A rental firm lends walking robots to university laboratories and trade fairs. Its units are crated weekly, handled by strangers and sometimes dropped. It needs a full-size bipedal humanoid for research. Renters bring motion software written for 23 powered axes: six a leg, five an arm and one at the waist. They also guide the limbs by hand, so every joint must turn back easily without power.

The robot works indoors on flat floors at 10 to 30 °C. It starts hanging from the firm's hoist: two 500 mm straps from a spreader bar, 300 mm apart. It runs on 46.8 V lithium-ion packs, which the firm's chargers serve. It must show from the front that it is on. Its stop button must cut all drives even if one switching element fails, and must not be pressed when the robot lies on its back. The head wears the firm's child's-size baseball cap.

A fall should cost outer covers, not structure. Staff change the pack with one hand tool.

The maker is a precision machine shop. It can spend €10,000 on tooling for the whole robot, and two fitters assemble it.

| Target | Value |
|---|---|
| Volume | 100 a year |
| Build cost | €30,000 at most |
| Height with cap | 1.35 m ± 0.02 |
| Standing width, arms hanging | 550 mm at most |
| Mass with pack | 40 kg at most |
| Load | 3 kg in each hand |
| Same load at arm's length | 30 s at least |
| Reach, shoulder to fingertips | 450 mm at least |
| Knee bend | 120° at least |
| Run time | 1.3 h at a mean 300 W |
| Voltage anywhere | below 60 V d.c. |
| Pack change | 3 min at most |

The designer's answer:

**What one leg and one arm must hold**

I aim for 35 kg, so that the robot with both hands loaded weighs 41 kg. Four cases size the joints.

- Standing on one leg, with the hip 123 mm from the middle: 41 × 9.81 × 0.123 = 49 N m at hip roll.
- Rising on one leg, with the weight 200 mm behind the knee: 41 × 9.81 × 0.2 = 80 N m. At the full 40 kg it would be 90 N m, so the lighter aim matters.
- Standing on the forefoot, 100 mm ahead of the ankle: 40 N m.
- Arm out straight, with the load 473 mm from the shoulder: 3 × 9.81 × 0.473 = 14 N m. The arm's own weight brings it to about 18 N m, an estimate.

**Two actuators for 23 axes**

One size would be cheapest to make, but it doesn't fit. The ankle's 45 N m peak can't lift the knee. The large unit everywhere adds 356 g of bought motor, gears, bearings and encoder parts at 14 joints. That is 5 kg, and it takes the mass to the limit before the bigger housings are counted.

So there are nine large units for waist, hips and knees, and fourteen small ones for ankles and arms. The large is 80 mm across and 68 long, rated 30 N m with 90 peak. The small is 60 by 55 mm, with 14 and 45 N m.

**A reducer with a hole through it**

Joints that turn back by hand want a low ratio. At 10:1, though, the large motor would have to give 90 / (10 × 0.95) = 9.5 N m. Over a gap 46 mm across and 23 long that is a shear of 124 kPa, three times what such a motor gives for seconds. At 36:1 it needs 2.8 N m, or 37 kPa, and 2.8 × 36 × 0.90 gives 90 N m.

Two planetary stages of 6:1 would do it with fewer gears. Their sun would be 11.5 mm across in the 57.6 mm ring, and the hollow bolt inside it is 13 mm thick. Three stages of 4, 3 and 3 have suns of 19 and 29 mm and leave the middle open. The price is one more stage, and rotor inertia that counts 36² times at the joint.

A crossed roller bearing carries each limb. The housing, flange and rotor hub are turned aluminium; the bolt is free-cutting steel.

**Holding a round housing**

Each housing lies in a split clamp, so a worn unit lifts out sideways. Four M4 screws at 2 N m give about 10 kN. With friction of 0.15 that holds 0.15 × 2 × 10,000 × 0.038 = 114 N m against the 90 N m peak. A flat in the cap keys it as well. The seat is relieved 0.15 mm over the output bearing, so the clamp doesn't squeeze the rollers.

**Hips and shoulders within the width**

Both hip pitch units lie back to back in the pelvis with 6 mm between them, under the waist unit. The shoulder pitch units lie inside the torso. Outside it, each would push its arm out by its 55 mm length. The standing width would then be 458 + 110 = 568 mm, over the limit.

**Keeping the ankle motor out of harm**

A pitch motor on the ankle's axis would stand 97 mm out from the shin's centre, where every stumble hits it. I put it 182 mm higher, in the shin, with a crank, a link and an equal lever on the ankle's cradle. This parallelogram keeps the ratio at 1:1.

Its lever arm doesn't stay equal: 53 mm with the foot flat, 19 mm with the toes 50° down. There 45 N m pulls 2.4 kN in the link. The link is an 8 × 14 mm strip that bends round the shin, 17 and 28 mm off the line of pull. That adds up to about 550 MPa, beyond 7075 aluminium, so it is wear steel of 450 HB.

The foot hangs on the roll unit's output bearing in front and on a bushed pivot 68 mm behind it. The 400 N on the forefoot acts 80 mm ahead of that bearing. Without the pivot, its 32 N m would tilt a bearing 5 mm wide. With it, the pivot takes 32 / 0.068 = 470 N.

**Milled bones, printed skin**

At 100 robots a year the limb frames are milled from 7075. The torso's base and top plate are 6061, and its walls are bent 5052 sheet. The skin, lids, forearms, hands and pack guide need 30 different shapes. Moulds for them would cost many times the tooling budget, so they are powder-printed PA12, mostly 2.2 mm thick. The one mould is for the rubber sole.

A printed forearm that carried the hand could break in a fall. So a turned 6061 tube, 26 mm across with a 22 mm bore, runs inside it from the adapter to the wrist and takes the hand's peg. The two tubes add 0.2 kg.

Most brackets serve both sides, some of them turned round; only knee plates, ankle links, shin covers, forearms and hands are handed. The thigh's back tapers so that the crank and link find room when the knee folds. Metal lugs stop the knee at 141°, before covers touch.

**Leads that twist**

Loops outside joints that turn ±150° could snag in the crate. Each lead runs through the hollow bolt as loose PTFE cores in a nylon liner, and twists there. The waist passes two leads of 4.5 mm in a 9.9 mm bore. Only the ankle roll lead hangs in a tied loop. A worn core could short to the frame, so the edges of the cable holes in the metal frames are rounded to 0.5 mm after milling, and the leads wear a braided sleeve there. The model below draws neither.

**Pack, stop and straps**

A pack of 13 cell pairs in series, 9 Ah, holds 46.8 × 9 = 421 Wh and reaches 54.6 V when full. Braking joints feed current back, so a chopper switches in a resistor above 56.5 V.

The pack slides through the back on to a blind dock, inside a printed guide, and two M3 screws hold it. The standoffs of power board and computer end 1 mm from the pack, so a 0.5 mm sheet of glass-epoxy, glued to the bulkhead, parts them from it. One stop contact opens a relay and the other a row of transistors, so either cuts the drives. The button's face lies 10 mm inside the back's crown, though about 7 mm proud of the skin round it.

The lifting eyes are 146 mm apart. The capped head is 153 mm wide, so vertical straps would rub it. From the 300 mm bar they lean outward and pass it.

**Assembly and repair**

Actuators are built and calibrated first. The ankle bearings go on the bare cradle halves, because pressing them later would send the force through the actuator. Each leg is built aside and laid into its hip bracket whole; each arm goes into its shoulder bracket in the same way. A leg comes off by its lid, eight M4 screws and a plug, an arm by eight M3 screws, a lid and a plug.

**Check against the brief**

- Volume: not shown. The processes need one mould, but the machine hours for 2,300 actuators and 100 sets of frames a year, and the two fitters' hours, have to be worked out. Tooling: the sole's mould and the fixtures are still to be priced against €10,000.
- Cost: not costed; parts and hours must be added up against €30,000. Two actuator sizes, shared left and right brackets and printed covers serve it.
- Axes: met, 23. Turning back by hand: to be tested. Guiding the legs by hand: missed, as the ankle crank and its link can pinch until they have a guard.
- Height: met, 1.351 m against 1.35 ± 0.02. Width: met, 458 mm against 550.
- Mass: 35 kg by design; to be weighed.
- Load: not shown yet. Near the body a level forearm needs 8.7 N m for it against 14 rated, but the weight of forearm and hand has to be added. The printed hand and its peg are to be tested.
- Arm's-length hold: to be tested. 18 N m is over the rating and under the peak; I estimate a minute.
- Reach: met, about 510 mm against 450. Knee: 140° as drawn; that the guard over crank and link leaves 120° is to be checked.
- Run time: 421 / 300 = 1.4 h from a new, full pack. That is only 8% over the need, so an aged pack is to be run down at 300 W. Whether the firm's chargers fit the pack's socket has to be asked.
- Voltage: 54.6 V full. The chopper's resistor takes 56.5² / 4.7 = 680 W, but at 1,000 J a pulse only for about 1.5 s; the joints' braking power and energy have to be worked out against that, and the chopper's hold tested.
- Stop: two separate cut-offs serve it, to be tested with each one failed in turn. Lying on the back, pack change and work at 30 °C: to be tested. One hand tool: met, a 2.5 mm key for the pack's two screws.
- Falls: missed at the hands, which are printed and carry load, unless the buyer accepts their loss. The rest is to be tested.
- Hoist: met for hanging, with about 40 / 2 = 20 kg on each 75 kg eye; the eyes' hold in a fall is to be worked out. Chest lamp: met, by a lit window of 49 × 12 mm that is fed ahead of the relay. Cap: the head is 465 mm round, small for a child's size, so the fit is to be tested. Self-adhesive foam strips, 5 mm thick, are to come with the robot; the model below doesn't list them yet. Staff layer them in front of the head and behind it until the firm's cap sits; at the sides they could push the cap into the straps.

Some weak spots stay open. There are no brakes, so a stopped robot goes limp and needs its hoist. Unless a barrier keeps people beyond its fall, it must therefore walk in slack straps under a travelling hoist, with the eyes worked out for the jerk. It can't be released before the eyes, the ankle's guard, the drop with a dummy pack and the question of the hands are settled. One-leg and forefoot holds exceed the ratings and are limited by winding heat, the forefoot to perhaps 15 s. The ankle crank and its link are unguarded, and the link closes on the calf as the toes go down, so both can pinch. They need a printed guard, which the model below doesn't have yet. Its shape has to be worked out against the moving link and the folded thigh, and its room may cost some of the knee's 140°. The printed hands carry load, so a fall may cost those as well as covers; may a fall cost the buyer a printed hand? If not, the hands need a metal core. The thigh hub has 0.02 mm of room a side on its frame, so some pairs will need fitting. Walls beside some screw holes are thin, and their stress in a fall has to be worked out; a few fasteners sit close to the battery. The sheet that parts them from it has to be proved in a drop with a dummy pack. The sun gears' press fits and the drivers' current readings need proving on the first units.

design.py (build123d, millimetres) builds the pieces and their assembly, and ends with product, the parts list, where each made piece names the folder of its shop programs. Its other words: bodies: what moves as one, the first standing still; joins: how the copies of a body hold; joints: a tree, each at 0 in the pose drawn; loops: pins that close a linkage; couples: gears, screws, belts and cables; cables: drawn only; order: each copy with the way it comes from, and how far; show: about six seconds of the product at work; yearly: how many are made in a year; spec: the ratings, loads, sizes and flows of such a product; drives: what moves each axis; tools: tool points with their payload; balances: it walks, flies, swims or balances. Part 1 of 5:

FILE: design.py
"""A 1.35 m research humanoid with 23 back-drivable planetary axes: six a leg, five an arm, one at the waist.

x is the robot's left, it faces -y. Limb pieces are drawn for the left side, each about its own joint.
"""

from collections import defaultdict
from dataclasses import dataclass
from functools import cache
from math import acos, asin, atan2, cos, degrees, hypot, prod, radians, sin, tan

from build123d import *


# ---------------------------------------------------------------- screws and fits
PITCH = {2: 0.4, 2.5: 0.45, 3: 0.5, 4: 0.7, 5: 0.8, 6: 1.0, 8: 1.25}  # ISO metric coarse
CLEAR = {2: 2.2, 2.5: 2.8, 3: 3.4, 4: 4.5, 5: 5.5, 6: 6.6}  # clearance holes
SINK = {2: 4.2, 2.5: 5.2, 3: 6.2, 4: 7.5, 5: 9.5}  # counterbores for ISO 4762 heads
BUTTON_SINK = 8.2  # for M4 button heads
HEAD = {2: 3.8, 2.5: 4.5, 3: 5.5, 4: 7, 5: 8.5}
KEY = {2: 1.5, 2.5: 2, 3: 2.5, 4: 3, 5: 4}
SHRINK, PRESS = 0.08, 0.04  # interference of the ring gear in its housing; of the sun gear and the link's bushes
BEARING_FIT = (0.008, 0.016)  # interference in a ball bearing's bore (k5) and round it (N7)
BONDED = 0.02  # play of a bearing ring that slides into place and is set with retaining compound
LEAD_IN = 0.5
WALL = 2.2  # printed covers
SEAM = 0.4  # gap between a cover and what it meets


# ---------------------------------------------------------------- actuators, inside
@dataclass(frozen=True)
class Actuator:
    """One actuator size. Its axis is z, the link that it drives lies on z = 0, depths count from there."""

    name: str
    collar_d: float  # the black band in front of the clamp
    collar_end: float
    seat_d: float  # gripped by the clamp
    flat: float  # axis to its four flats; any of them keys it in the clamp cap
    body_end: float
    length: float
    thread_d: float  # of the ring that clamps the output bearing
    bearing: tuple  # crossed rollers, RA5008 or RAU4005: bore, outside, width
    bearing_top: float
    gear_d: float
    gear_len: float
    ring_teeth: int
    ring_mouth_d: float  # clears the carrier's front plate and the output bearing's inner ring
    fast_face: float  # tooth width of the two stages next to the motor; the output stage takes the rest of the ring
    gear_pin: tuple  # diameter and length of the three pins that key ring gear and stator
    stator_d: float
    gap_d: float
    stack_top: float
    stack: float
    winding: float
    rotor_bore: float
    rotor_bearing: tuple  # bore, outside, width
    disc_d: float  # of the rotor's encoder disc
    tracks: tuple  # radii of its master and nonius track: 32 and 31 pole pairs
    tube_bore: float
    tube_head_d: float
    hex_af: float
    head_d: float  # of the output flange
    pilot_d: float
    circle: float  # of the twelve output screws
    first_hole: float
    dowel_angle: float
    dowel: float
    screw: float  # output and clamp screws
    cap_screw: float
    cap_screw_r: float
    board_d: float
    socket_r: float  # axis to the mouths of the two lead sockets
    lead_d: float
    pin_d: float  # of the three phase pins
    pin_r: float
    bridge_r: float  # the transistors lie between this radius and the pins
    clamp_r: float
    clamp_w: float
    clamp_span: float
    clamp_pitch: float
    clamp_ear: float
    clamp_screw_len: float
    hub_d: float  # of a link, inside its split collar
    hub_len: float
    guard_d: float  # of that collar
    lug: float  # degrees that the collar's stop lug spans, from its split
    finger: tuple  # the fixed stop that it meets: from and to, in degrees from the middle of the clamp cap
    rated: float  # N m
    peak: float
    speed: float  # degrees a second, unloaded on a full pack


LARGE = Actuator(
    "Large", collar_d=80, collar_end=5, seat_d=76, flat=36.8, body_end=58, length=68, thread_d=70,
    bearing=(50, 66, 8), bearing_top=4.5, gear_d=65, gear_len=15, ring_teeth=144, ring_mouth_d=60, fast_face=2.4, gear_pin=(4, 6),
    stator_d=64, gap_d=46, stack_top=31, stack=23, winding=2.5, rotor_bore=39, rotor_bearing=(12, 21, 5), disc_d=44, tracks=(20.37, 16.37),
    tube_bore=10.4, tube_head_d=24, hex_af=19, head_d=57, pilot_d=51, circle=43, first_hole=15, dowel_angle=0, dowel=3,
    screw=4, cap_screw=2.5, cap_screw_r=35.5, board_d=67, socket_r=15, lead_d=4.5, pin_d=1.7, pin_r=29.6, bridge_r=20,
    clamp_r=45.5, clamp_w=32, clamp_span=84, clamp_pitch=20, clamp_ear=8, clamp_screw_len=14,
    hub_d=62, hub_len=17.5, guard_d=79, lug=11, finger=(-16, 16), rated=30, peak=90, speed=630)
SMALL = Actuator(
    "Small", collar_d=60, collar_end=7, seat_d=57, flat=27.5, body_end=47, length=55, thread_d=54,
    bearing=(40, 51, 5), bearing_top=4, gear_d=50, gear_len=13, ring_teeth=108, ring_mouth_d=46, fast_face=2, gear_pin=(3, 4),
    stator_d=49, gap_d=35, stack_top=25, stack=19, winding=2, rotor_bore=29, rotor_bearing=(8, 16, 5), disc_d=34, tracks=(15.28, 11.68),
    tube_bore=6.6, tube_head_d=17, hex_af=13, head_d=44, pilot_d=35, circle=27, first_hole=0, dowel_angle=15, dowel=2,
    screw=3, cap_screw=2, cap_screw_r=26.5, board_d=50, socket_r=11.5, lead_d=3.5, pin_d=1.6, pin_r=21.6, bridge_r=15,
    clamp_r=34.5, clamp_w=24, clamp_span=63, clamp_pitch=14, clamp_ear=7.5, clamp_screw_len=12,
    hub_d=48, hub_len=11.5, guard_d=61, lug=14, finger=(-3, 17), rated=14, peak=45, speed=1150)
STAGE_RATIOS, PLANETS = (3, 3, 4), (6, 6, 3)  # three planetary stages in one ring gear, from the output to the motor
RATIO = prod(STAGE_RATIOS)
GEAR_MODULE = 0.4
FRONT_PLATE, STAGE_PLATE = 2, 1.2  # the output stage's carrier; those of the other two
STAGE_PLAY = 0.3  # beside the teeth of each stage
SUN_RIM = 3  # under the pitch circle of the two suns that sit on carriers
FINE_PITCH = 0.75  # of the bearing ring and the hollow bolt
PILOT_H = 1.5  # the output's spigot, in the link's recess (H7/h6)
HOUSING_FRONT = 1
FLANGE_FACE = 0.3  # the flange's shoulder stays this far from the link
FLANGE_SHORT = 0.15  # it ends inside the bearing, so that the carrier clamps the inner ring
TUBE_HEAD_H = 3
LINER_T = 0.25
SEAL_SQUEEZE = 0.12  # of the grease seal's lip on the flange, and of its rim in the ring
DOWEL_LEN = 8
AIR_GAP = 0.5
BOARD_T = 1.6
CAP_FLOOR = 1.2
CAP_SLOT = 21
CHIP_H, READ_GAP = 0.9, 0.5  # the encoder chips under the board; from the rotor's chip to its disc
DISC_SPIGOT = 1  # of the rotor hub, in that disc
MAGNET_WALL = 2.1  # of the output's ring magnet
TRANSISTOR_H, HEAT_PAD_T = 1.1, 0.9  # the pad as it is squeezed between them and the rear cap
RELIEF = 0.15  # of the housing's seat over the output bearing, so that no clamp squeezes it
HEX_PRESS = 0.02  # of the carrier's hexagon in the flange
GEAR_KEYS, STATOR_KEY = (45, 225), 140  # degrees
SPANNER_SLOT = (3, 1)  # in the bearing ring: wide, deep
BAND_HOLE = (2.2, 1.5)  # eight in the black band, by which a pin spanner holds the housing: diameter, depth
SOCKET = (8, 20, 5.5)  # the twin lead socket: long, wide, high
PORT_Y = 5  # its two mouths lie this far to each side
SOCKET_PADS = [  # x and y from the mouths, and the pad's size: the power contacts, then the bus
    (x, i * PORT_Y + k * pitch / 2, pad) for x, pitch, pad in ((-2.6, 4.8, (4, 3.4)), (-6.8, 2, (2, 1.1))) for i in (-1, 1) for k in (1, -1)]
PHASE_ANGLES = (40, 80, 120)
SENSOR_ANGLES, SENSOR_PIN_D = (-15, -21), 0.6  # the two pins of the thermistor in the winding
PACK_VOLTS = 46.8
CLAMP_GAP = 0.5  # stays open between saddle and cap
HUB_FLAT = 1.2  # depth of the two flats that key a collar on its hub
FINGER_TOP, FINGER_PLAY, LUG_TOP = 4.5, 0.9, 8  # a stop finger's end and its play round the collar; the lug's end
LID_T = 2
TIE_HOLE = 3  # for a cable tie

# ---------------------------------------------------------------- skeleton
ANKLE_Z = 66
SHIN = 290
THIGH = 203  # hip yaw flange to knee
HIP_YAW_DROP = 125  # hip roll axis to that flange
HIP_DROP = 25  # hip pitch axis to hip roll axis
HIP_X = 123
HIP_FACE_X = 71
HIP_ROLL_FACE = 37  # in front of the pitch axis
WAIST_RISE = 114  # hip pitch axis to waist flange
SHOULDER_RISE = 283  # waist flange to shoulder axis
SHOULDER_X = 144
SHOULDER_FACE_X = 97
SHOULDER_ROLL_FACE = 28
SHOULDER_YAW_DROP = 95
UPPER_ARM = 81  # shoulder yaw flange to elbow
ELBOW_AHEAD = 13
ELBOW_FACE_X = 20.5
FOREARM_DROP = 92  # elbow to forearm flange
KNEE_FACE_X = 25
ANKLE_DRIVE = (25, -5, -108)  # the ankle pitch actuator's flange, from the knee
ANKLE_ROLL_FACE = 27

POSE = {"hip pitch": 3, "knee": 4, "shoulder pitch": -16, "shoulder roll": 11.3, "shoulder yaw": 7.5, "elbow": 26}
POSE["ankle pitch"] = POSE["knee"] - POSE["hip pitch"]
RANGE = {
    "waist": (-150, 150), "hip pitch": (-120, 120), "hip roll": (-25, 120), "hip yaw": (-150, 150), "knee": (-5, 140),
    "ankle pitch": (-50, 30), "ankle roll": (-20, 20), "shoulder pitch": (-160, 160), "shoulder roll": (-10, 150),
    "shoulder yaw": (-150, 150), "elbow": (0, 130), "forearm roll": (-150, 150)}
ARM_RAISED = 110  # the leg swings right out only with the arm above it

# output screws that a link takes, in degrees from the side away from its lead
SIX = (30, 90, 150, 210, 270, 330)
EIGHT = (15, 45, 135, 165, 195, 225, 315, 345)
LOWER_SIX = (75, 105, 165, 195, 255, 285)
NINE = tuple(range(-120, 121, 30))
TEN = tuple(range(-135, 136, 30))
TWELVE = tuple(range(0, 360, 30))


# ---------------------------------------------------------------- hips and shoulders
@dataclass(frozen=True)
class Elbowed:
    """A bracket that turns a corner: a plate on one actuator's output, a saddle for the next one below it."""

    drive: Actuator
    back: float  # the plate's two faces, in front of the saddle's axis
    face: float
    top_r: float
    drop: float  # to the next actuator's flange
    caps: int
    flare: tuple  # the plate's crown: (radius, height) from the saddle upward
    screws: tuple
    grip: float


HIP_ROLL = Elbowed(LARGE, 26, 46.5, 38, HIP_YAW_DROP, 2, ((45.5, -84), (46.5, -62), (52, -10), (54.5, 39)), TEN, 12)
SHOULDER_ROLL = Elbowed(SMALL, 21, 36, 28, SHOULDER_YAW_DROP, 2, ((34.5, -48), (36, -31), (42.5, -4), (44, 29)), NINE, 10)
ELBOW_LINK = Elbowed(SMALL, 24, 33.5, 27, FOREARM_DROP, 1, ((34.5, -58), (36, -35), (40, -5), (41, 28)), NINE, 4)
ELBOW_NECK = 24  # half the width of the elbow link's plate
LEDGE_DEPTH = 20  # of the relief beside a roll bracket's plate
HIP_PITCH_TOP = ((-52, 55), (-36, 54.5, 40))  # outline over the flange, from the roll axis
HIP_PITCH_GUSSET = (-52, -10)
HIP_PITCH_ROUND = ((-52, 22.5, 33.5), (-28, 5, 50.5), (0, 0, 57))  # x, height of centre, radius
HIP_LEAD = (22.5, 6)  # y, z where the lead turns in to the roll actuator
HIP_PITCH_GRIP, SHOULDER_PITCH_GRIP, HUB_GRIP, UPPER_ARM_GRIP = 6, 4, 12, 19
SHOULDER_FLARE_R = 44.5

# ---------------------------------------------------------------- pelvis, from the hip pitch axis
PELVIS_SHOULDER = 67  # where the waist's column widens
PELVIS_BACK = 46
PELVIS_FLOOR = 45  # of the waist actuator's room
PELVIS_SCREWS = ((-49.5, 54.5), (49.5, 54.5), (-20, -42), (20, -42))
PELVIS_BACK_SCREWS = ((-44, 54), (44, 54), (-44, 36), (44, 36))
PELVIS_COVER_TOP = 76.5
PELVIS_COVER_ROWS = ((-47, 74, 47, 0.92), (0, 74, 47, 0.9), (40, 73, 47, 0.82), (60, 60, 46.6, 0.75), (77, 46.5, 46.2, 0.71))  # z, half width, depth, fullness

# ---------------------------------------------------------------- thigh, from the hip yaw flange
FRAME_W = 40  # thigh frame
THIGH_HEAD = (76, 25)  # the hub's disc: diameter, underside
CHEEK = (8, 48, 25)  # its two cheeks: thick, wide, long
CHEEK_SCREWS = ((-13, -39), (13, -39))
THIGH_FRAME_HALF = 30
THIGH_WEB = 6
THIGH_MOUNTS = (-38, -72)  # the rear cover's screws
THIGH_SCREWS = ((-34, -61), (34, -61))
THIGH_TOP_SCREWS, THIGH_TOP_SEAT = (225, 315), (41.5, -21.2)  # into the hub's rim: degrees; radius and height of their heads
THIGH_LOW_SCREWS = ((-33, -118), (33, -118))
# z, half width, half width of the front face, front, crown of that face, back
THIGH_ROWS = ((-17.8, 45.5, 40, 46, 22, 46), (-63, 44.3, 37, 49, 15, 42), (-108, 41.5, 32.5, 51.5, 9.5, 28), (-153, 38.5, 28, 53, 5.5, 15.5), (-199, 37.5, 24, 53.5, 4, 12))
THIGH_FOLD = (  # the back's flanks make room for ankle crank and link when the knee folds: x, then y and z of each step
    (23.5, (35, 0), (35, -58, 20), (6.5, -102, 20), (6.5, -152, 10), (24, -176)),
    (36, (35, 0), (17, -55, 60), (6.5, -108), (24, -120)))
KNEE_STOPS = (-7, 141)  # where metal meets metal
KNEE_HORNS = (-40, 18)  # the knee plate's two stop faces, in degrees from straight down toward the back
KNEE_LUGS = (49.2, 59)  # radii of the lugs that they meet, on the clamp cap and on the thigh frame
KNEE_ROOM = 47.3  # radius kept free round the knee's clamp
BOSS_R = 46
BOSS_FACE = -52
RIM_HOLE = 3  # at the seams of the leg covers and the hood, for the hook that lifts them off
THIGH_RIM_HOLES, SHIN_BOSS_HOLES = ((-29.5, -171), (29.5, -171)), ((-33, -24), (-33, 24))

# ---------------------------------------------------------------- shin, from the knee
SHIN_ROWS = ((-4.7, 37.5, 25, 53.5, 4, 12), (-50, 37.5, 27.5, 54.5, 4.5, 18.5), (-95, 37.5, 28, 55, 5, 37), (-140, 37.5, 29, 51, 5.5, 35), (-185, 37.3, 30.5, 42, 6, 19), (-230, 37, 31, 32, 6, 11))
SHIN_SCREWS = ((-31, -170), (31, -170), (-31, -206), (31, -206))
SHIN_TOP_SCREW = (-30, -52)
SHIN_MOUNTS = (-168, -200)  # the rear cover's screws
SHIN_OPENING = ((-44, 0), (-44, -130, 20), (-20, -146, 20), (20, -146, 10), (70, -130), (70, 0))  # on the outer side, for knee plate and crank
KNEE_PLATE = (38, 10.5)  # radius, thickness
KNEE_GRIP = 4
KNEE_LEAD = (-16, -53)  # where the lead crosses the shin
ANKLE_LEAD = (-22, -200)  # x, z where the last lead leaves the shin
SHIN_W = 36
SHIN_CLAMP = (10, 33, 20)  # its four screws: x, y from the actuator, length of the ears
ARCH_HALF, ARCH_TOP, ARCH_FOOT = 35, -218, -246
ARCH_Y = (-24, 14)
SHIN_BACK = 5  # the frame's rear face
FORK_X = (32, 42)
FORK_TOP = -231
FORK_EYE_R, FORK_TOP_HALF = 26, 15.5
FORK_SCREWS = ((-7, -238.5), (7, -238.5))
FORK_DOWEL, FORK_FLOAT = (0, -238.5), 0.3  # the bearings' room to find their place along the axis
FORK_BEARING = (12, 28, 8)  # 6001
LEVER = (52, 21)  # crank and cradle: the pin lies behind and above the axis
CRANK_R, CRANK_T, CRANK_GRIP = 36, 9, 4
PIN_D, PIN_THREAD, PIN_LEN, PIN_BOSS = 10, 8, 10, 2  # ISO 7379 shoulder screws
PIN_WASHER = (8.4, 15, 1.6)  # ISO 7092, hardened, under the shoulder
BUSH_LEN, BUSH_FLANGE = 4.5, (18, 0.9)  # one from each side of an eye
LINK_T, LINK_W, LINK_BOW, LINK_BEND_R = 8, 14, 30, 24
LINK_BENDS = (-72, -145)  # below the upper pin
LINK_EYE_R, LINK_BORE = 11, 12
CRADLE_HALF, CRADLE_LEN, CRADLE_TOP, CRADLE_EAVE, CRADLE_EAR = 31, 40, 36.5, 17, 8
GABLE_LIP = 1.4  # in front of the roll actuator
CRADLE_SCREW = (13, 32.5)  # y, z
CRADLE_REAR, CRADLE_NOTCH = 33, 8  # the lever's half reaches past the actuator, above a notch for the lead
LEVER_WALL = (-19, 7.5)  # x and thickness
HEEL_TONGUE = 8  # the wall reaches this far past the roll axis, and carries the heel's pivot

# ---------------------------------------------------------------- foot, from the ankle
SOLE_T, SOLE_WALL, SOLE_TOP = 6, 4, -41
TOE, HEEL = (-98, 42), (36, 36)  # y and radius
TOE_SPRING = (-108, 17)  # the sole rises from this y by so much at the tip
FOOT_PLATE_T = 10
SHOE_TOP, SHOE_CHAMFER = -29, 12.5
SHOE_SCREWS = ((-20, 45), (20, 45), (0, -88))
UPRIGHT_R, UPRIGHT_T, UPRIGHT_GRIP = 20.5, 10, 4
UPRIGHT_TOE = -62
UPRIGHT_SCREWS = ((-13, -33), (13, -33), (-13, -54), (13, -54))
HEEL_EYE_R, HEEL_HALF, HEEL_SCREW_X = 9.5, 13, 7  # the heel upright's eye and foot
INSTEP_SCREWS = ((-17, -10), (17, -10))

# ---------------------------------------------------------------- torso, from the waist flange
TORSO_FOOT, TORSO_TOP = 18, 325
TORSO_HALF, TORSO_HIP, TORSO_BLADE = 98, 102, 249  # full width between these two heights
TORSO_TOP_HALF, TORSO_FOOT_HALF = 89.5, 49
CHEST_Y = (-62, -76, -56)  # at foot, middle and top
BACK_Y = (62, 88, 56)
TORSO_CHAMFER = 12
TOP_SCREWS, TOP_SCREW_Z = (-52, -17.4, 17.4, 52), 321
FOOT_SCREWS, FOOT_SCREW_Z = (-25, 25), 24
BASE = (41, 45, 36)  # half width, half depth, top
BEAM = (83, 51, 8)  # half width, half depth, thickness of the top plate
SIDE_T, SIDE_R, SIDE_HALF, SIDE_BENDS = 4, 5, 44, (48, 104)
SIDE_TOP_SCREWS = ((-43.5, 290), (43.5, 290), (-43.5, 305), (43.5, 305))
SIDE_FOOT_SCREWS = ((-28, 26), (0, 26), (28, 26))
SHEET_T = 2  # bulkhead and tray
BULKHEAD_Y, BULKHEAD_Z = -6, (56, 244)
BULKHEAD_SCREWS = ((-24, 136), (-24, 230))
BULKHEAD_FLANGE = (-32, 122)  # its front edge and its foot
SHIELD, SHIELD_T = (56, 114, 242), 0.5  # the sheet between bulkhead and battery: half width, foot, top; thickness
TRAY_Z, TRAY_Y, TRAY_BACK, TRAY_FLANGE = 112, (0, 46), 68, 134
TRAY_LIP = (50, 90)  # half width, lower edge
TRAY_SCREWS = ((10, 126), (36, 126))
BATTERY = (122, 88, 138)  # 13S2P of 21700 cells
BATTERY_SCREWS = ((-30, 97), (30, 97))
BATTERY_LEAD_IN, BATTERY_GRIP = 3, (70, 24, 22, 4, 14)  # the grip: wide, high, deep, its lip's thickness and how far the fingers hook behind it
DOCK, DOCK_AT, DOCK_PLAY, DOCK_LEAD_IN = (24, 12, 18), (0, 28), 0.5, 1.5  # wide, high, long; its place on the back of the power board
DOCK_PINS = [(4, 0, 5.6, 3.2), (-4, 0, 5.6, 3.2)]  # x, y, pad, hole
CONTACT_D, TONGUE = 3.5, (7, 9)  # the dock's two pins; the pack's tongue that takes them: thick, long
GUIDE_PLAY, GUIDE_WALL, GUIDE_Y, GUIDE_LEAD_IN = 0.3, 3, (-3, 75), (2, 6)  # the hood that guides the pack
GUIDE_SCREWS = ((24, 230), (42, 160))
RESISTOR, RESISTOR_AT, RESISTOR_HOLES = (50, 29, 15), (10, 72), ((19.85, 10.7), (-19.85, -10.7))  # the brake resistor, a 50 W aluminium case
TRAY_WINDOW = (-40, 40, 12, 44, 8)
STANDOFF, CLINCH_HOLE = 8, 4.2
POWER_BOARD, POWER_BOARD_Z = (108, 88), 114
POWER_HOLES, BOARD_HOLE = ((-48, -28), (48, -28), (-48, 39), (48, 39), (-18, 39), (18, 39)), 3.2
POWER_PORTS = {  # the way that it faces in degrees, its place along that edge, kind
    "left leg": (270, 9, "Branch"), "right leg": (270, -9, "Branch"), "brake": (270, -28, "Brake"),
    "left arm": (0, 26, "Branch"), "stop": (0, 11, "Signal"), "bus": (0, -3, "Signal"),
    "right arm": (180, 26, "Branch"), "computer": (180, 11, "Signal"), "lamp": (180, -3, "Signal")}
PORT_SIZE = {"Branch": (12, 12, 6), "Brake": (10, 12, 6), "Signal": (11, 8, 5)}  # wide, long, high
PORT_PINS = {  # x and y from the mouth, pad, hole
    "Branch": [(-2.5, -9, 3.4, 2), (2.5, -9, 3.4, 2), (-1, -4.5, 1.3, 0.8), (1, -4.5, 1.3, 0.8)],
    "Brake": [(-2.5, -9, 3.4, 2), (2.5, -9, 3.4, 2)], "Signal": [(x, -6, 1.3, 0.8) for x in (-3, -1, 1, 3)]}
COMPUTER, COMPUTER_Z = (100, 79, 30), 203
COMPUTER_HOLES = ((-43, -29), (43, -29), (-43, 29), (43, 29))
COMPUTER_PORTS = {"supply": -27, "network": -9, "sensor": 9, "bus": 27}  # along its top edge; the last two are USB
IMU_AT, IMU_SCREWS = (0, 35), ((-15, 35), (15, 35))
LIGHT, LIGHT_Z = (49, 12), 289
WINDOW_T, WINDOW_Y, LIGHT_TILT = 3, -61.6, 11  # the window's seat; it leans with the chest
LAMP_BOARD, LAMP_DEPTH, LAMP_SCREW_X, LAMP_HOLE, LAMP_PLUG_AT = (70, 16), 6.5, 31, 2.7, (-18, -4)
VENTS_LOW, VENTS_HIGH = (48, 56, 64, 72), (272, 280, 288, 296)  # in the back
STOP_AT, STOP_TRAVEL, STOP_WELL = (0, 51, 284), 4, 48  # sunk, so that the robot lies on its back without pressing it
EYE_X, EYE_SINK = 73, 4
NECK_FOOT = (73, 44, 9)
NECK_W, NECK_T, NECK_TOP = 29, 12, 400
NECK_SCREWS = ((-8, 343), (8, 343), (-8, 354), (8, 354))
NECK_FOOT_SCREWS = ((-28, -13), (28, -13), (-28, 13), (28, 13))
HEAD_R, HEAD_Z, CHIN_R, CHIN_Z = 74, 451, 56, 352
HEAD_MOUNTS = (378, 392)
HEAD_KEEL = (361, 404, 3)  # foot, top and wall of the channel that holds them
HEAD_SCREWS = ((-45, 420), (45, 420), (0, 490))
CAP_T, CAP_EDGE = 2.5, 420
VISOR_DIP = 19
VISOR = (69, -132, 421, 387)  # half width, reach, height of its front edge in the middle and at the sides

# ---------------------------------------------------------------- arm
ARM_SADDLE_W = 27
ARM_HUB_END, ARM_BODY_END = -PILOT_H - UPPER_ARM_GRIP, -48
ARM_WEB_Y, ARM_SEAM = -12, 8  # the web's front; the cover reaches back to the seam
ARM_SCOOP = ((-32, -17), (-18, -31, 6), (-21, -49))  # room for the bent forearm
ARM_COVER_SCREWS = ((-22, -34), (22, -34))
ELBOW_COVER_R = 32
HOOD_R, HOOD_HOLE = 32.5, (-20.5, -48)
ADAPTER, ADAPTER_WALL, ADAPTER_PLAY = (52, 36), 5, 0.2  # diameter, length
ADAPTER_SCREWS, ADAPTER_ROWS = (0, 90, 180), (-14, -30)  # degrees: at both sides and the back; heights
FOREARM_TUBE, FOREARM_TUBE_TOP = (26, 22.2), -10.5  # diameter and bore; its head stays under the output screws
FOREARM_ROWS = ((-0.5, 0, 31, 31), (-24, 0, 30.5, 30.5), (-48, -0.3, 28.3, 29), (-72, 2, 24, 26), (-96, 5, 18.3, 22.5), (-121, 6, 15.3, 20))  # z, x, half width, half depth
WRIST_PEG = (22, 16)  # diameter, length
PALM_ROWS = ((-121, 6, 15.3, 20), (-137, 8, 14.5, 28), (-155, 7.5, 14, 36), (-173, 5, 13, 39.5), (-191, 3, 11, 39.5))
PALM_ROOM = ((-125, 6.5, 15, 22), *PALM_ROWS[1:4], (-181, 4.2, 12.2, 39.5))  # less its wall
FINGER = (17, 18)  # thick, wide
CREASE = ((-1, 1), (0, 0.91), (1, 1))  # along the finger, and its size there
FINGERS = (  # y, then x and z of knuckles and tip
    (-29, (3, -183), (1, -212), (-6, -225), (-20, -235), (-33, -235)),
    (-9.7, (3, -183), (2, -217), (-5, -232), (-21, -243), (-35, -243)),
    (9.7, (3, -183), (1, -215), (-6, -231), (-22, -242), (-36, -243)),
    (29, (3, -183), (1, -209), (-6, -222), (-20, -233), (-32, -234)))
THUMB = ((5, -14, -131), (6, -38, -152), (3, -49, -180), (-12, -54, -202))
GRIP_AT = (-20, 0, -205)  # where a load lies in the hand


# ================================================================ sketches and features that many pieces use
X, Y, Z = Vector(1, 0, 0), Vector(0, 1, 0), Vector(0, 0, 1)
ORIGIN = Vector(0, 0, 0)
FAR = 400  # deep enough to pass through any piece


def front(y):
    """Sketch plane for (x, z); it extrudes toward -y."""
    return Plane.XZ.offset(-y)


def side(x):
    """Sketch plane for (y, z); it extrudes toward +x."""
    return Plane.YZ.offset(x)


def level(z):
    return Plane.XY.offset(z)


def polar(r, angle):
    return r * cos(radians(angle)), r * sin(radians(angle))


def outline(plane, *points):
    """A polygon; a third number rounds that corner."""
    with BuildSketch(plane) as sketch:
        Polygon(*[p[:2] for p in points], align=None)
        for p in points:
            if len(p) > 2:
                fillet(sketch.vertices().sort_by_distance((p[0], p[1], 0))[0], p[2])
    return sketch.sketch


def both_sides(*points):
    """The points of a right half, then their mirror images back again."""
    return (*points, *[(-p[0], *p[1:]) for p in reversed(points) if p[0]])


def panel(plane, u0, u1, v0, v1, r=0):
    return outline(plane, *[(u, v, r) if r else (u, v) for u, v in ((u0, v0), (u1, v0), (u1, v1), (u0, v1))])


def slot(plane, start, end, width):
    with BuildSketch(plane) as sketch:
        with Locations(((start[0] + end[0]) / 2, (start[1] + end[1]) / 2)):
            SlotCenterToCenter(hypot(end[0] - start[0], end[1] - start[1]), width, degrees(atan2(end[1] - start[1], end[0] - start[0])))
    return sketch.sketch


def bent_strip(plane, points, thickness, radius):
    """The section of a bent sheet, from its middle line."""
    with BuildSketch(plane) as sketch:
        with BuildLine():
            FilletPolyline(*points, radius=radius + thickness / 2)
        trace(line_width=thickness)
    return sketch.sketch


def wedge(plane, start, end, r=FAR):
    """What lies between two directions from the plane's origin, up to 90 degrees apart."""
    return outline(plane, (0, 0), polar(r, start), polar(r, end))


def lathe(*points, plane=Plane.XY, mode=Mode.ADD):
    """Revolves (radius, z) about the plane's normal."""
    section = Plane(plane.origin, x_dir=plane.x_dir, z_dir=-plane.y_dir)
    revolve(outline(section, *points), Axis(plane.origin, plane.z_dir), mode=mode)


def ring(bore, outside, z0, z1):
    return (bore / 2, z0), (outside / 2, z0), (outside / 2, z1), (bore / 2, z1)


def pegs(points, way, d, length, mode=Mode.ADD):
    add([Solid.make_cylinder(d / 2, length, Plane(Vector(p), z_dir=way)) for p in points], mode=mode)


def drill(points, way, d, depth=FAR):
    pegs(points, way, d, depth, Mode.SUBTRACT)


def tap(points, way, m, depth, under=None):
    """Tapped holes at the major diameter; the core hole runs on under them."""
    drill(points, way, m, depth)
    drill(points, way, m - PITCH[m], depth + (2.5 * PITCH[m] if under is None else under))


def screw_holes(seats, way, m, grip, sink=FAR, d=None):
    """Clearance holes under the heads' seats, counterbores over them; way points to the heads."""
    drill(seats, -way, CLEAR[m], grip)
    if sink:
        drill(seats, way, d or SINK[m], sink)


def on(plane, points):
    return [plane.from_local_coords(p) for p in points]


def ring_points(a, plane, angles, z):
    return on(plane, [(*polar(a.circle / 2, t), z) for t in angles])


def output_seat(a, plane, angles, grip, sink=FAR):
    """Where a link bolts to an actuator's output: pilot recess, screw ring and dowel hole."""
    r = a.pilot_d / 2
    lathe((0, 0), (r + LEAD_IN, 0), (r, LEAD_IN), (r, PILOT_H), (0, PILOT_H), plane=plane, mode=Mode.SUBTRACT)
    screw_holes(ring_points(a, plane, angles, PILOT_H + grip), plane.z_dir, a.screw, grip, sink)
    drill(ring_points(a, plane, [a.dowel_angle], PILOT_H), plane.z_dir, a.dowel + 0.1, 2.4)


def hub_flats(a, plane):
    """Two flats on a link's hub, toward the plane's x and away from it."""
    for i in (-1, 1):
        extrude(panel(plane, i * (a.hub_d / 2 - HUB_FLAT), i * a.hub_d, -a.hub_d / 4, a.hub_d / 4), a.hub_len, mode=Mode.SUBTRACT)


def clamp_plane(a, flange, number=0):
    """The middle of an actuator's first or second clamp cap; x points to the cap."""
    return flange.offset(-a.collar_end - a.clamp_w * (number + 0.5))


def clamp_points(a, plane, height=0):
    return on(plane, [(height, i * a.clamp_span / 2, k * a.clamp_pitch / 2) for i in (-1, 1) for k in (-1, 1)])


def clamp_threads(a, plane):
    tap(clamp_points(a, plane), -plane.x_dir, a.screw, a.clamp_screw_len - a.clamp_ear + 2 * PITCH[a.screw])


def cap_points(a, angles, z):
    return [(*polar(a.cap_screw_r, t), z) for t in angles]


CAP_OWN, CAP_SPARE = (45, 225), (135, 315)  # two screws hold the rear cap, two more take a cover


def mirrored(part):
    with BuildPart() as right:
        add(part)
        mirror(about=Plane.YZ, mode=Mode.REPLACE)
    return right.part


# ================================================================ actuator but for its collar
def bearing_end(a):
    return a.bearing_top + a.bearing[2]


def gear_end(a):
    return bearing_end(a) + a.gear_len


def stack_end(a):
    return a.stack_top + a.stack


def housing_bore(a):
    """From the front: thread with its relief, output bearing, ring gear, stator, its shoulder, a chamfer that clears the board's pads."""
    thread, relief, shoulder, mouth = a.thread_d / 2, a.bearing_top + 1.5, a.stator_d / 2 - 1, a.board_d / 2 - 1
    return (
        (thread + 0.3, -HOUSING_FRONT), (thread, -HOUSING_FRONT - 0.3), (thread, -a.bearing_top),
        (thread + 0.15, -a.bearing_top), (thread + 0.15, -relief), (a.bearing[1] / 2 + 0.3, -relief), (a.bearing[1] / 2, -relief - 0.3),
        (a.bearing[1] / 2, -bearing_end(a)), (a.gear_d / 2, -bearing_end(a)), (a.gear_d / 2, -gear_end(a)),
        (a.stator_d / 2, -gear_end(a)), (a.stator_d / 2, -stack_end(a)), (shoulder, -stack_end(a)),
        (shoulder, mouth - shoulder - a.body_end), (mouth, -a.body_end))


def housing_outside(a):
    """From the rear."""
    seat, collar, relief = a.seat_d / 2, a.collar_d / 2, -bearing_end(a) - 1
    return (
        (seat - 0.3, -a.body_end), (seat, 0.3 - a.body_end), (seat, relief), (seat - RELIEF, relief), (seat - RELIEF, -a.collar_end), (collar, -a.collar_end),
        (collar, -HOUSING_FRONT - LEAD_IN), (collar - LEAD_IN, -HOUSING_FRONT))


def radial(r, angle, z):
    way = Vector(*polar(1, angle))
    return Plane(r * way + z * Z, x_dir=Z, z_dir=way)


def gear_pins(a):
    """Their inner ends; they point outward, and the clamp covers them."""
    return [radial(a.ring_mouth_d / 2 + 0.9, t, -bearing_end(a) - a.gear_len / 2) for t in GEAR_KEYS]


def stator_pin(a):
    return radial(a.stator_d / 2 - 1.1, STATOR_KEY, -a.stack_top - a.stack / 2)


def keyway(pin, d):
    """Open to the rear, so that the part slides over a pin that is already in."""
    extrude(slot(pin.offset(-0.1), (0, 0), (-FAR / 4, 0), d + 0.05), FAR, mode=Mode.SUBTRACT)


def housing(a):
    with BuildPart() as part:
        lathe(*housing_bore(a), *housing_outside(a))
        with BuildSketch(level(-a.collar_end)):
            Circle(a.collar_d)
            Rectangle(2 * a.flat, 2 * a.flat, mode=Mode.SUBTRACT)
        extrude(amount=-a.length, mode=Mode.SUBTRACT)
        tap(cap_points(a, CAP_OWN + CAP_SPARE, -a.body_end), Z, a.cap_screw, 5)
        for pin in (*gear_pins(a), stator_pin(a)):
            drill([pin.origin], pin.z_dir, a.gear_pin[0])  # reamed H7
        for k in range(8):
            hole = radial(a.collar_d / 2 - BAND_HOLE[1], 22.5 + 45 * k, -(HOUSING_FRONT + LEAD_IN + a.collar_end) / 2)
            drill([hole.origin], hole.z_dir, BAND_HOLE[0])
    return part.part


def seal_d(a):
    return a.head_d + 5


def bearing_ring_profile(a):
    r, bore, top, foot = a.thread_d / 2, seal_d(a) / 2, -HOUSING_FRONT, -a.bearing_top
    return (bore + 0.3, top), (bore, top - 0.3), (bore, foot), (r - 0.5, foot), (r, foot + 0.5), (r, top)


def bearing_ring(a):
    """Screws into the housing against the output bearing, and carries the grease seal."""
    with BuildPart() as part:
        lathe(*bearing_ring_profile(a))
        with BuildSketch(level(-HOUSING_FRONT)):  # for a slotted socket
            with PolarLocations(a.thread_d / 2, 6):
                Rectangle(a.thread_d / 2, SPANNER_SLOT[0])
        extrude(amount=-SPANNER_SLOT[1], mode=Mode.SUBTRACT)
    return part.part


def flange_end(a):
    return FLANGE_SHORT - bearing_end(a)


def flange_outside(a):
    """From the front."""
    pilot, head, seat = a.pilot_d / 2 - 0.01, a.head_d / 2, a.bearing[0] / 2
    return (
        (pilot - 0.4, PILOT_H), (pilot, PILOT_H - 0.4), (pilot, -FLANGE_FACE), (head - 0.3, -FLANGE_FACE), (head, -FLANGE_FACE - 0.3),
        (head, -a.bearing_top), (seat, -a.bearing_top), (seat, flange_end(a) + LEAD_IN), (seat - LEAD_IN, flange_end(a)))


def flange_bore(a):
    """From the rear; the hexagon is broached from it."""
    r, head = a.hex_af / 2 - 0.1, a.tube_head_d / 2 + 0.1
    return (r, flange_end(a)), (r, PILOT_H - TUBE_HEAD_H), (head, PILOT_H - TUBE_HEAD_H), (head, PILOT_H)


def flange(a):
    with BuildPart() as part:
        lathe(*flange_outside(a), *flange_bore(a))
        with BuildSketch(level(PILOT_H)):
            RegularPolygon(a.hex_af / 2, 6, major_radius=False)
        extrude(amount=-a.length, mode=Mode.SUBTRACT)
        drill(ring_points(a, Plane.XY, range(a.first_hole, 360, 30), PILOT_H), -Z, a.screw)
        drill(ring_points(a, Plane.XY, [a.dowel_angle], PILOT_H), -Z, a.dowel)  # reamed H7
    return part.part


def rotor_bearings(a):
    """Heights at which the rotor's two bearings stand."""
    return -a.stack_top - 3.5 - a.rotor_bearing[2], -stack_end(a) + 0.5


def tube_end(a):
    return rotor_bearings(a)[1] - 2.5


def tube_thread(a):
    """Diameter, and where the thread ends."""
    return a.rotor_bearing[0] + 2, -bearing_end(a) - 1


def tube_outside(a):
    """From the rear."""
    r, head, (thread_d, thread_end) = (a.rotor_bearing[0] - BONDED) / 2, a.tube_head_d / 2, tube_thread(a)
    shoulder, under = rotor_bearings(a)[0] + a.rotor_bearing[2], PILOT_H - TUBE_HEAD_H
    return (
        (r - 0.3, tube_end(a)), (r, tube_end(a) + 0.3), (r, shoulder), (r + 0.5, shoulder), (r + 0.5, thread_end),
        (thread_d / 2, thread_end + 0.5), (thread_d / 2, under - 1.5), (r + 0.5, under - 1.5), (r + 0.5, under), (head, under), (head, PILOT_H - 0.2))


def tube_bore(a):
    """From the front; its mouth is flared for the lead."""
    r = a.tube_bore / 2
    return (r + 2, PILOT_H - 0.2), (r + 0.6, PILOT_H - 1.6), (r, PILOT_H - 3.2), (r, tube_end(a))


def tube(a):
    """A hollow bolt: it draws flange, bearing and carrier together, carries the rotor and lets the lead through."""
    with BuildPart() as part:
        lathe(*tube_outside(a), *tube_bore(a))
        r = (a.tube_head_d + a.tube_bore + 4) / 4
        drill([(0, i * r, PILOT_H) for i in (-1, 1)], -Z, a.dowel - 0.4, 2)  # for a pin spanner
    return part.part


def liner(a):
    """Thin nylon tube, flared at one end: the lead twists in it, off the bolt's edges."""
    bore = tube_bore(a)
    with BuildPart() as part:
        lathe(*[(r - 0.02, z) for r, z in bore], *[(r - LINER_T, z) for r, z in reversed(bore)])
    return part.part


def hub_top(a):
    return -a.stack_top + 1


def hub_rear(a):
    return -stack_end(a) - DISC_SPIGOT


def hub_outside(a):
    """From the rear: the encoder disc's spigot; the magnet ring stops on the rim."""
    r, spigot = a.rotor_bore / 2 - 0.015, rotor_target_d(a)[0] / 2 - 0.015
    return (
        (spigot - 0.3, hub_rear(a)), (spigot, hub_rear(a) + 0.3), (spigot, -stack_end(a)),
        (r - LEAD_IN, -stack_end(a)), (r, LEAD_IN - stack_end(a)), (r, -a.stack_top), (r + 1, -a.stack_top), (r + 1, hub_top(a)))


def hub_bore(a):
    """From the front: sun gear and first bearing, the land between the bearings, second bearing."""
    r, (first, second) = (a.rotor_bearing[1] - BEARING_FIT[1]) / 2, rotor_bearings(a)
    second += a.rotor_bearing[2]
    return (
        (r + 0.3, hub_top(a)), (r, hub_top(a) - 0.3), (r, first), (r - 1, first),
        (r - 1, second), (r, second), (r, hub_rear(a) + 0.3), (r + 0.3, hub_rear(a)))


def sun_pin(a):
    """The inner end of the small dowel that keys the sun gear; it lies in a spoke, and the magnet ring covers it."""
    return radial(a.rotor_bearing[1] / 2 - 1.8, 22.5, -a.stack_top - 1.3)


def hub(a):
    with BuildPart() as part:
        lathe(*hub_outside(a), *hub_bore(a))
        r, d = (a.rotor_bore + a.rotor_bearing[1]) / 4, round((a.rotor_bore - a.rotor_bearing[1]) / 2 - 3.6, 1)
        drill([(*polar(r, t), hub_top(a)) for t in range(0, 360, 45)], -Z, d)
        drill([sun_pin(a).origin], sun_pin(a).z_dir, SMALL.dowel)  # reamed H7
    return part.part


def boss_z(a):
    """The face in the rear cap that takes the transistors' heat."""
    return -a.body_end - BOARD_T - TRANSISTOR_H - HEAT_PAD_T


def slot_edge(a):
    """On the transistors' side the slot is only as wide as its lead needs."""
    return PORT_Y + a.lead_d / 2 + 0.6


def rear_cap_profile(a):
    """Outside from the rear, then the room for the board, down to the boss."""
    r, board, top = a.seat_d / 2 - 0.2, a.board_d / 2, -a.body_end
    return (
        (0, -a.length), (r - 0.8, -a.length), (r, 0.8 - a.length), (r, top), (board + 0.1, top), (board + 0.1, top - BOARD_T),
        (board - 1, top - BOARD_T), (board - 1, boss_z(a)), (0, boss_z(a)))


def cap_seat(a):
    return -a.body_end - 4


def rear_cap(a):
    """Clamps the driver board and cools its transistors; the slot leaves its sockets in reach."""
    with BuildPart() as part:
        lathe(*rear_cap_profile(a))
        flat = a.flat - 0.2
        extrude(panel(level(0), -flat, flat, -flat, flat), -FAR, mode=Mode.INTERSECT)
        with BuildSketch(level(boss_z(a))) as room:  # for the board's tall parts
            Circle(a.board_d / 2 - 1)
            split(bisect_by=Plane.XZ, keep=Keep.TOP)
            fillet(room.vertices(), 2.2)
            Circle(a.bridge_r)
        extrude(amount=CAP_FLOOR - a.length - boss_z(a), mode=Mode.SUBTRACT)
        back, half = -a.socket_r - SOCKET[0] - 1, CAP_SLOT / 2
        extrude(outline(level(0), (back, -half, 2.2), (a.seat_d, -half), (a.seat_d, slot_edge(a)), (6, slot_edge(a)), (0, half, 2.2), (back, half, 2.2)), -FAR, mode=Mode.SUBTRACT)
        drill(cap_points(a, CAP_OWN + CAP_SPARE, 0), -Z, CLEAR[a.cap_screw])
        for t in CAP_OWN:
            extrude(slot(level(cap_seat(a)), polar(a.cap_screw_r, t), polar(a.seat_d, t), SINK[a.cap_screw] + 0.2), -FAR, mode=Mode.SUBTRACT)
    return part.part


def heat_pad(a):
    with BuildPart() as part:
        lathe(*ring(2 * a.bridge_r, 2 * a.pin_r - 4, boss_z(a), boss_z(a) + HEAT_PAD_T))
        extrude(outline(level(0), (FAR, slot_edge(a)), (0, slot_edge(a)), (0, CAP_SLOT / 2), (-FAR, CAP_SLOT / 2), (0, FAR)), -FAR, mode=Mode.INTERSECT)
    return part.part


def phase_pins(a):
    return [polar(a.pin_r, t) for t in PHASE_ANGLES]


def sensor_pins(a):
    return [polar(a.pin_r, t) for t in SENSOR_ANGLES]


def board_bore(a):
    return a.rotor_bearing[0] + 3

def driver_board(a):
    """The bare board; its upper side faces the rear cap."""
    with BuildPart() as part:
        lathe(*ring(board_bore(a), a.board_d, 0, BOARD_T))
        drill([(x, -y, 0) for x, y in phase_pins(a)], Z, a.pin_d + 0.1)
        drill([(x, -y, 0) for x, y in sensor_pins(a)], Z, SENSOR_PIN_D + 0.2)
    return part.part


def stator(a):
    with BuildPart() as part:
        lathe(*ring(a.gap_d, a.stator_d - 0.04, -stack_end(a), -a.stack_top))
        inner, outer = a.gap_d / 2 + 0.6, a.stator_d / 2 - 1.6
        for z, way in ((-a.stack_top, 1), (-stack_end(a), -1)):  # eighteen coils
            with BuildSketch(level(z)):
                with PolarLocations((inner + outer) / 2 - 0.15, 18, start_angle=PHASE_ANGLES[1]):
                    Rectangle(outer - inner - 0.3, inner * 0.33)
            extrude(amount=way * a.winding)
        for pins, d in ((phase_pins(a), a.pin_d), (sensor_pins(a), SENSOR_PIN_D)):
            pegs([(x, y, -stack_end(a)) for x, y in pins], -Z, d, a.body_end + BOARD_T + 0.8 - stack_end(a))
        keyway(stator_pin(a).shift_origin(stator_pin(a).origin + a.stack * Z), a.gear_pin[0])
    return part.part


def magnet_ring(a):
    with BuildPart() as part:
        lathe(*ring(a.rotor_bore, a.gap_d - 2 * AIR_GAP, -stack_end(a), -a.stack_top))
    return part.part


def plain_ring(bore, outside, z0, z1):
    with BuildPart() as part:
        lathe(*ring(bore, outside, z0, z1))
    return part.part


def roller_ring(a, outer):
    """Crossed roller bearing; the rollers are drawn as a ridge on the inner ring."""
    bore, outside, width = a.bearing
    p, top, foot = (bore + outside) / 4, -a.bearing_top, -bearing_end(a)
    mid, h = top - width / 2, width * 0.22
    with BuildPart() as part:
        if outer:
            lathe((p + 0.25, top), (outside / 2, top), (outside / 2, foot), (p + 0.25, foot), (p + 0.25, mid - h), (p + 0.25 + h, mid), (p + 0.25, mid + h))
        else:
            lathe((bore / 2, top), (p - 0.25, top), (p - 0.25, mid + h), (p + h, mid), (p - 0.25, mid - h), (p - 0.25, foot), (bore / 2, foot))
    return part.part


def ball_ring(size, outer):
    bore, outside, width = size
    race = bore + 0.32 * (outside - bore)
    return plain_ring(race + 0.1, outside, 0, width) if outer else plain_ring(bore, race, 0, width)


def seal(a):
    r, rim, top, foot = a.head_d / 2 - SEAL_SQUEEZE, seal_d(a) / 2 + SEAL_SQUEEZE, -HOUSING_FRONT - 0.3, 0.3 - a.bearing_top
    with BuildPart() as part:
        lathe((r + 0.8, top), (rim, top), (rim, foot), (r + 1.8, foot), (r + 1.8, top - 0.8), (r + 0.6, foot), (r, foot), (r, foot + 0.5))
    return part.part


def ring_pitch_d(a):
    return GEAR_MODULE * a.ring_teeth


def sun_d(a, ratio=STAGE_RATIOS[-1]):
    return ring_pitch_d(a) / (ratio - 1)


def stage_widths(a):
    """The room for each stage's planets, from the output to the motor."""
    fast = a.fast_face + STAGE_PLAY
    return a.gear_len - FRONT_PLATE - 2 * (STAGE_PLATE + fast), fast, fast


def carrier(a):
    """Three stages' planets at their pitch circles; each inner carrier plate bears the next stage's sun, and a hexagon drives the flange."""
    top = -bearing_end(a)
    with BuildPart() as part:
        with BuildSketch(level(top)):
            RegularPolygon((a.hex_af + HEX_PRESS) / 2, 6, major_radius=False)
        extrude(amount=-top + PILOT_H - TUBE_HEAD_H - 0.3)
        chamfer(part.faces().sort_by(Axis.Z)[-1].edges(), LEAD_IN)
        pegs([(0, 0, top)], -Z, a.bearing[0] + 4, FRONT_PLATE)
        z = top - FRONT_PLATE
        for stage, (ratio, count, width) in enumerate(zip(STAGE_RATIOS, PLANETS, stage_widths(a)), 1):
            pinion = sun_d(a, ratio)
            planet = (ring_pitch_d(a) - pinion) / 2
            pegs([(*polar((pinion + planet) / 2, 360 * k / count), z) for k in range(count)], -Z, planet - GEAR_MODULE, width)
            if stage < len(STAGE_RATIOS):  # the last sun is the rotor's
                pegs([(0, 0, z - STAGE_PLAY)], -Z, pinion, width - STAGE_PLAY)
                pegs([(0, 0, z - width)], -Z, a.bearing[0], STAGE_PLATE)
                drill([(0, 0, z - STAGE_PLAY)], -Z, pinion - 2 * SUN_RIM, width - STAGE_PLAY + STAGE_PLATE)
            z -= width + STAGE_PLATE
        drill([ORIGIN], -Z, tube_thread(a)[0])
    return part.part


def sun(a):
    """Its shank is pressed into the rotor hub, over a key pin."""
    top, shank = -gear_end(a) + a.fast_face, (a.rotor_bearing[1] - BEARING_FIT[1] + PRESS) / 2
    bore, foot = a.rotor_bearing[0] / 2 + 0.8, -a.stack_top - 3.2
    with BuildPart() as part:
        lathe((bore, top), (sun_d(a) / 2, top), (sun_d(a) / 2, hub_top(a) + 0.8), (shank + 1, hub_top(a) + 0.8), (shank + 1, hub_top(a)), (shank, hub_top(a)), (shank, foot), (bore, foot))
        keyway(sun_pin(a), SMALL.dowel)
    return part.part


def rotor_target_d(a):
    return a.rotor_bearing[1] + 3, a.disc_d


@cache
def make_lead_socket():
    """Two keyed sockets with their plugs mated; the leads leave toward +x."""
    long, wide, high = SOCKET
    with BuildPart() as part:
        extrude(panel(level(0), -long, 0, -wide / 2, wide / 2), high)
        for y in (-PORT_Y, PORT_Y):
            extrude(outline(side(0), (y - 4, 0.5), (y + 4, 0.5), (y + 4, high - 2), (y + 2.5, high - 0.5), (y - 4, high - 0.5)), -1, mode=Mode.SUBTRACT)
    return part.part


def clamp_cuts(a):
    """Makes a clamp cap of a blank: the split, the seat with its flat, and four screws."""
    r = a.clamp_r
    with BuildSketch(level(-a.clamp_w / 2)) as seat:
        Circle(a.seat_d / 2)
        with Locations((a.flat + r, 0)):
            Rectangle(2 * r, 2 * r, mode=Mode.SUBTRACT)
        with Locations((CLAMP_GAP - r, 0)):
            Rectangle(2 * r, 3 * r)
    extrude(seat.sketch, a.clamp_w, mode=Mode.SUBTRACT)
    for p in clamp_points(a, Plane.XY):
        extrude(slot(side(a.clamp_ear), (p.Y, p.Z), (2 * p.Y, p.Z), SINK[a.screw]), r, mode=Mode.SUBTRACT)
    drill(clamp_points(a, Plane.XY), X, CLEAR[a.screw])


def clamp_cap(a):
    r, half = a.clamp_r, a.clamp_w / 2
    with BuildPart() as part:
        lathe((0, -half), (r - 1, -half), (r, 1 - half), (r, half - 1), (r - 1, half), (0, half))
        clamp_cuts(a)
    return part.part


def stop_cap(a):
    """A clamp cap with a finger that reaches past the housing's band, into the way of the output's lug."""
    r, half = a.clamp_r, a.clamp_w / 2
    with BuildPart() as part:
        lathe((0, -half), (r - 1, -half), (r, 1 - half), (r, half), (0, half))
        with BuildSketch(level(half)) as finger:
            Circle(r)
            Circle(a.guard_d / 2 + FINGER_PLAY, mode=Mode.SUBTRACT)
            add(wedge(Plane.XY, *a.finger), mode=Mode.INTERSECT)
            fillet(finger.vertices().sort_by_distance(ORIGIN)[:2], 1.3)
        extrude(amount=a.collar_end + FINGER_TOP)
        clamp_cuts(a)
    return part.part


@cache
def make_knee_stop_cap():
    """A clamp cap with a lug in front, which stops the knee from going over straight."""
    a, face = LARGE, KNEE_HORNS[0] + KNEE_STOPS[0]
    with BuildPart() as part:
        with BuildSketch(level(-a.clamp_w / 2)) as blank:
            Circle(a.clamp_r)
            add(outline(Plane.XY, (0, 0), polar(KNEE_LUGS[0], face), polar(KNEE_LUGS[0], face - 7), polar(a.clamp_r, face - 7 - degrees(acos(a.clamp_r / KNEE_LUGS[0])))))
            fillet(blank.vertices().sort_by_distance((*polar(a.clamp_r, face), 0))[0], 2.2)
        extrude(amount=a.clamp_w)
        clamp_cuts(a)
    return part.part


def lug_outline(plane, a, d, start):
    """A disc with the stop lug on it, from this angle on."""
    with BuildSketch(plane) as sketch:
        Circle(a.clamp_r)
        add(wedge(Plane.XY, start, start + a.lug), mode=Mode.INTERSECT)
        Circle(d / 2)
        for t in (start, start + a.lug):
            fillet(sketch.vertices().sort_by_distance((*polar(d / 2, t), 0))[0], 2.2)
    return sketch.sketch


def collar_screw(a):
    """Radius at which it lies, height of its seat over the split, size, length."""
    return (a.hub_d + a.guard_d) / 4 - 0.25, 5 if a is LARGE else 4, a.cap_screw + 0.5, 12 if a is LARGE else 10


def collar_half(a, lug=False):
    """Two close round a link's hub, keyed by its flats; one has the lug that stops the joint."""
    r, seat, m, _ = collar_screw(a)
    with BuildPart() as part:
        pegs([(0, 0, 0.5)], Z, a.guard_d, a.hub_len - 0.5)
        if lug:
            extrude(lug_outline(level(0.5), a, a.guard_d, -90), LUG_TOP - 0.5)
        with BuildSketch():
            Circle(a.hub_d / 2)
            with Locations((a.hub_d - HUB_FLAT, 0)):
                Rectangle(a.hub_d, a.hub_d, mode=Mode.SUBTRACT)
        extrude(amount=a.hub_len, mode=Mode.SUBTRACT)
        extrude(panel(level(0), CLAMP_GAP / 2, FAR, -FAR, FAR), FAR, mode=Mode.INTERSECT)
        z = (a.hub_len + 0.5) / 2
        screw_holes([(seat, r, z)], X, m, seat, 0)
        extrude(slot(side(seat), (r + (SINK[3] - SINK[m]) / 2, z), (2 * r, z), SINK[3]), FAR, mode=Mode.SUBTRACT)
        drill([(0, -r, z)], X, m, 8)
        drill([(0, -r, z)], X, m - PITCH[m])
    return part.part


def lid(a, r, depth, skirt):
    """A printed cover on an actuator's rear cap: radius, depth behind the cap."""
    back, edge = -a.length - depth, min(depth + skirt - 1, 5)
    with BuildPart() as part:
        lathe((0, back), (r, back, edge), (r, skirt - a.length), (r - WALL, skirt - a.length), (r - WALL, back + WALL, max(edge - WALL, 0.3)), (0, back + WALL))
        pegs(cap_points(a, CAP_SPARE, -a.length), -Z, SINK[a.cap_screw] + 3, depth - 1)
        screw_holes(cap_points(a, CAP_SPARE, -a.length - 2), -Z, a.cap_screw, 2)
    return part.part


@cache
def make_hip_lid():
    a = LARGE
    with BuildPart() as part:
        add(lid(a, a.clamp_r - 0.5, 6, -1 - SEAM))
        lathe(*ring(a.seat_d - 2 * SEAM, 2 * a.clamp_r, -a.length - 1 - SEAM, 0), mode=Mode.SUBTRACT)
    return part.part


def flat_lid(a):
    """Closes the slot in a rear cap; it is notched for its two screws."""
    with BuildPart() as part:
        pegs([(0, 0, -a.length)], -Z, a.seat_d - 0.4, LID_T)
        extrude(panel(level(0), 0.5 - a.flat, a.flat - 0.5, 0.5 - a.flat, a.flat - 0.5), -FAR, mode=Mode.INTERSECT)
        for t in CAP_SPARE:
            extrude(slot(level(0), polar(a.cap_screw_r, t), polar(a.seat_d, t), CLEAR[a.cap_screw]), -FAR, mode=Mode.SUBTRACT)
    return part.part


def yaw_lid(a):
    """Notched where the lead comes down the bracket."""
    with BuildPart() as part:
        add(flat_lid(a))
        extrude(slot(level(0), (a.flat, 0), (a.seat_d, 0), lead_groove(a)), -FAR, mode=Mode.SUBTRACT)
    return part.part


@cache
def make_hip_yaw_lid():
    return yaw_lid(LARGE)


@cache
def make_shoulder_yaw_lid():
    return yaw_lid(SMALL)


@cache
def make_ankle_lid():
    """Notched for the lead, which is tied to it, and for the tip of the heel's pivot."""
    with BuildPart() as part:
        add(flat_lid(SMALL))
        extrude(slot(level(0), (20, PORT_Y - 2), (SMALL.seat_d, PORT_Y - 2), 8), -FAR, mode=Mode.SUBTRACT)
        drill([ORIGIN], -Z, PIN_THREAD + 1)
        drill([(23, -4.5, 0)], -Z, TIE_HOLE)
    return part.part


@cache
def make_shoulder_lid():
    return lid(SMALL, SMALL.clamp_r - 0.3, 11, -SEAM)


def ring_gear(a):
    with BuildPart() as part:
        lathe(*ring(ring_pitch_d(a), a.gear_d + SHRINK, -gear_end(a), -bearing_end(a)))
        drill([(0, 0, -bearing_end(a))], -Z, a.ring_mouth_d, FRONT_PLATE + STAGE_PLAY)
        for pin in gear_pins(a):
            keyway(pin, a.gear_pin[0])
    return part.part


def output_magnet(a):
    """Two poles. Its chip stands beside it, inside the rotor's disc, in a field of 40 to 100 mT."""
    return plain_ring(a.rotor_bearing[0] + BONDED, a.rotor_bearing[0] + 2 * MAGNET_WALL, 0.4 - a.body_end, -stack_end(a) - 0.2)


def rotor_encoder_ring(a):
    """Its poles are so fine that less than 0.1 mT reaches the output's chip; its own chip reads differences, and is blind to the output's magnet."""
    return plain_ring(*rotor_target_d(a), CHIP_H + READ_GAP - a.body_end, -stack_end(a))


@cache
def make_large_housing():
    return housing(LARGE)


@cache
def make_large_bearing_ring():
    return bearing_ring(LARGE)


@cache
def make_large_flange():
    return flange(LARGE)


@cache
def make_large_hollow_bolt():
    return tube(LARGE)


@cache
def make_large_rotor_hub():
    return hub(LARGE)


@cache
def make_large_rear_cap():
    return rear_cap(LARGE)


@cache
def make_large_driver_board():
    return driver_board(LARGE)


@cache
def make_large_clamp_cap():
    return clamp_cap(LARGE)


@cache
def make_large_collar_half():
    return collar_half(LARGE)


@cache
def make_large_stop_collar_half():
    return collar_half(LARGE, lug=True)


@cache
def make_large_stop_cap():
    return stop_cap(LARGE)


@cache
def make_small_housing():
    return housing(SMALL)


@cache
def make_small_bearing_ring():
    return bearing_ring(SMALL)


@cache
def make_small_flange():
    return flange(SMALL)


@cache
def make_small_hollow_bolt():
    return tube(SMALL)


@cache
def make_small_rotor_hub():
    return hub(SMALL)


@cache
def make_small_rear_cap():
    return rear_cap(SMALL)


@cache
def make_small_driver_board():
    return driver_board(SMALL)


@cache
def make_small_clamp_cap():
    return clamp_cap(SMALL)


@cache
def make_small_collar_half():
    return collar_half(SMALL)


@cache
def make_small_stop_collar_half():
    return collar_half(SMALL, lug=True)


@cache
def make_small_stop_cap():
    return stop_cap(SMALL)


# ================================================================ where the actuators sit, in each link's own coordinates
# A flange plane's z is the actuator's axis. For a housing, x points to the clamp cap; for an output, away from the lead.
def flange_at(origin, axis, x):
    return Plane(Vector(origin), x_dir=x, z_dir=axis)


WAIST_SEAT = flange_at((0, 0, WAIST_RISE), Z, -Y)
HIP_SEATS = [flange_at((i * HIP_FACE_X, 0, 0), i * X, -Y) for i in (1, -1)]
HIP_PITCH_OUT = flange_at((HIP_FACE_X - HIP_X, 0, HIP_DROP), X, Z)
HIP_ROLL_SEAT = flange_at((0, -HIP_ROLL_FACE, 0), -Y, X)
HANGING_OUT = flange_at(ORIGIN, -Z, -Y)
FOREARM_OUT = flange_at(ORIGIN, -Z, X)
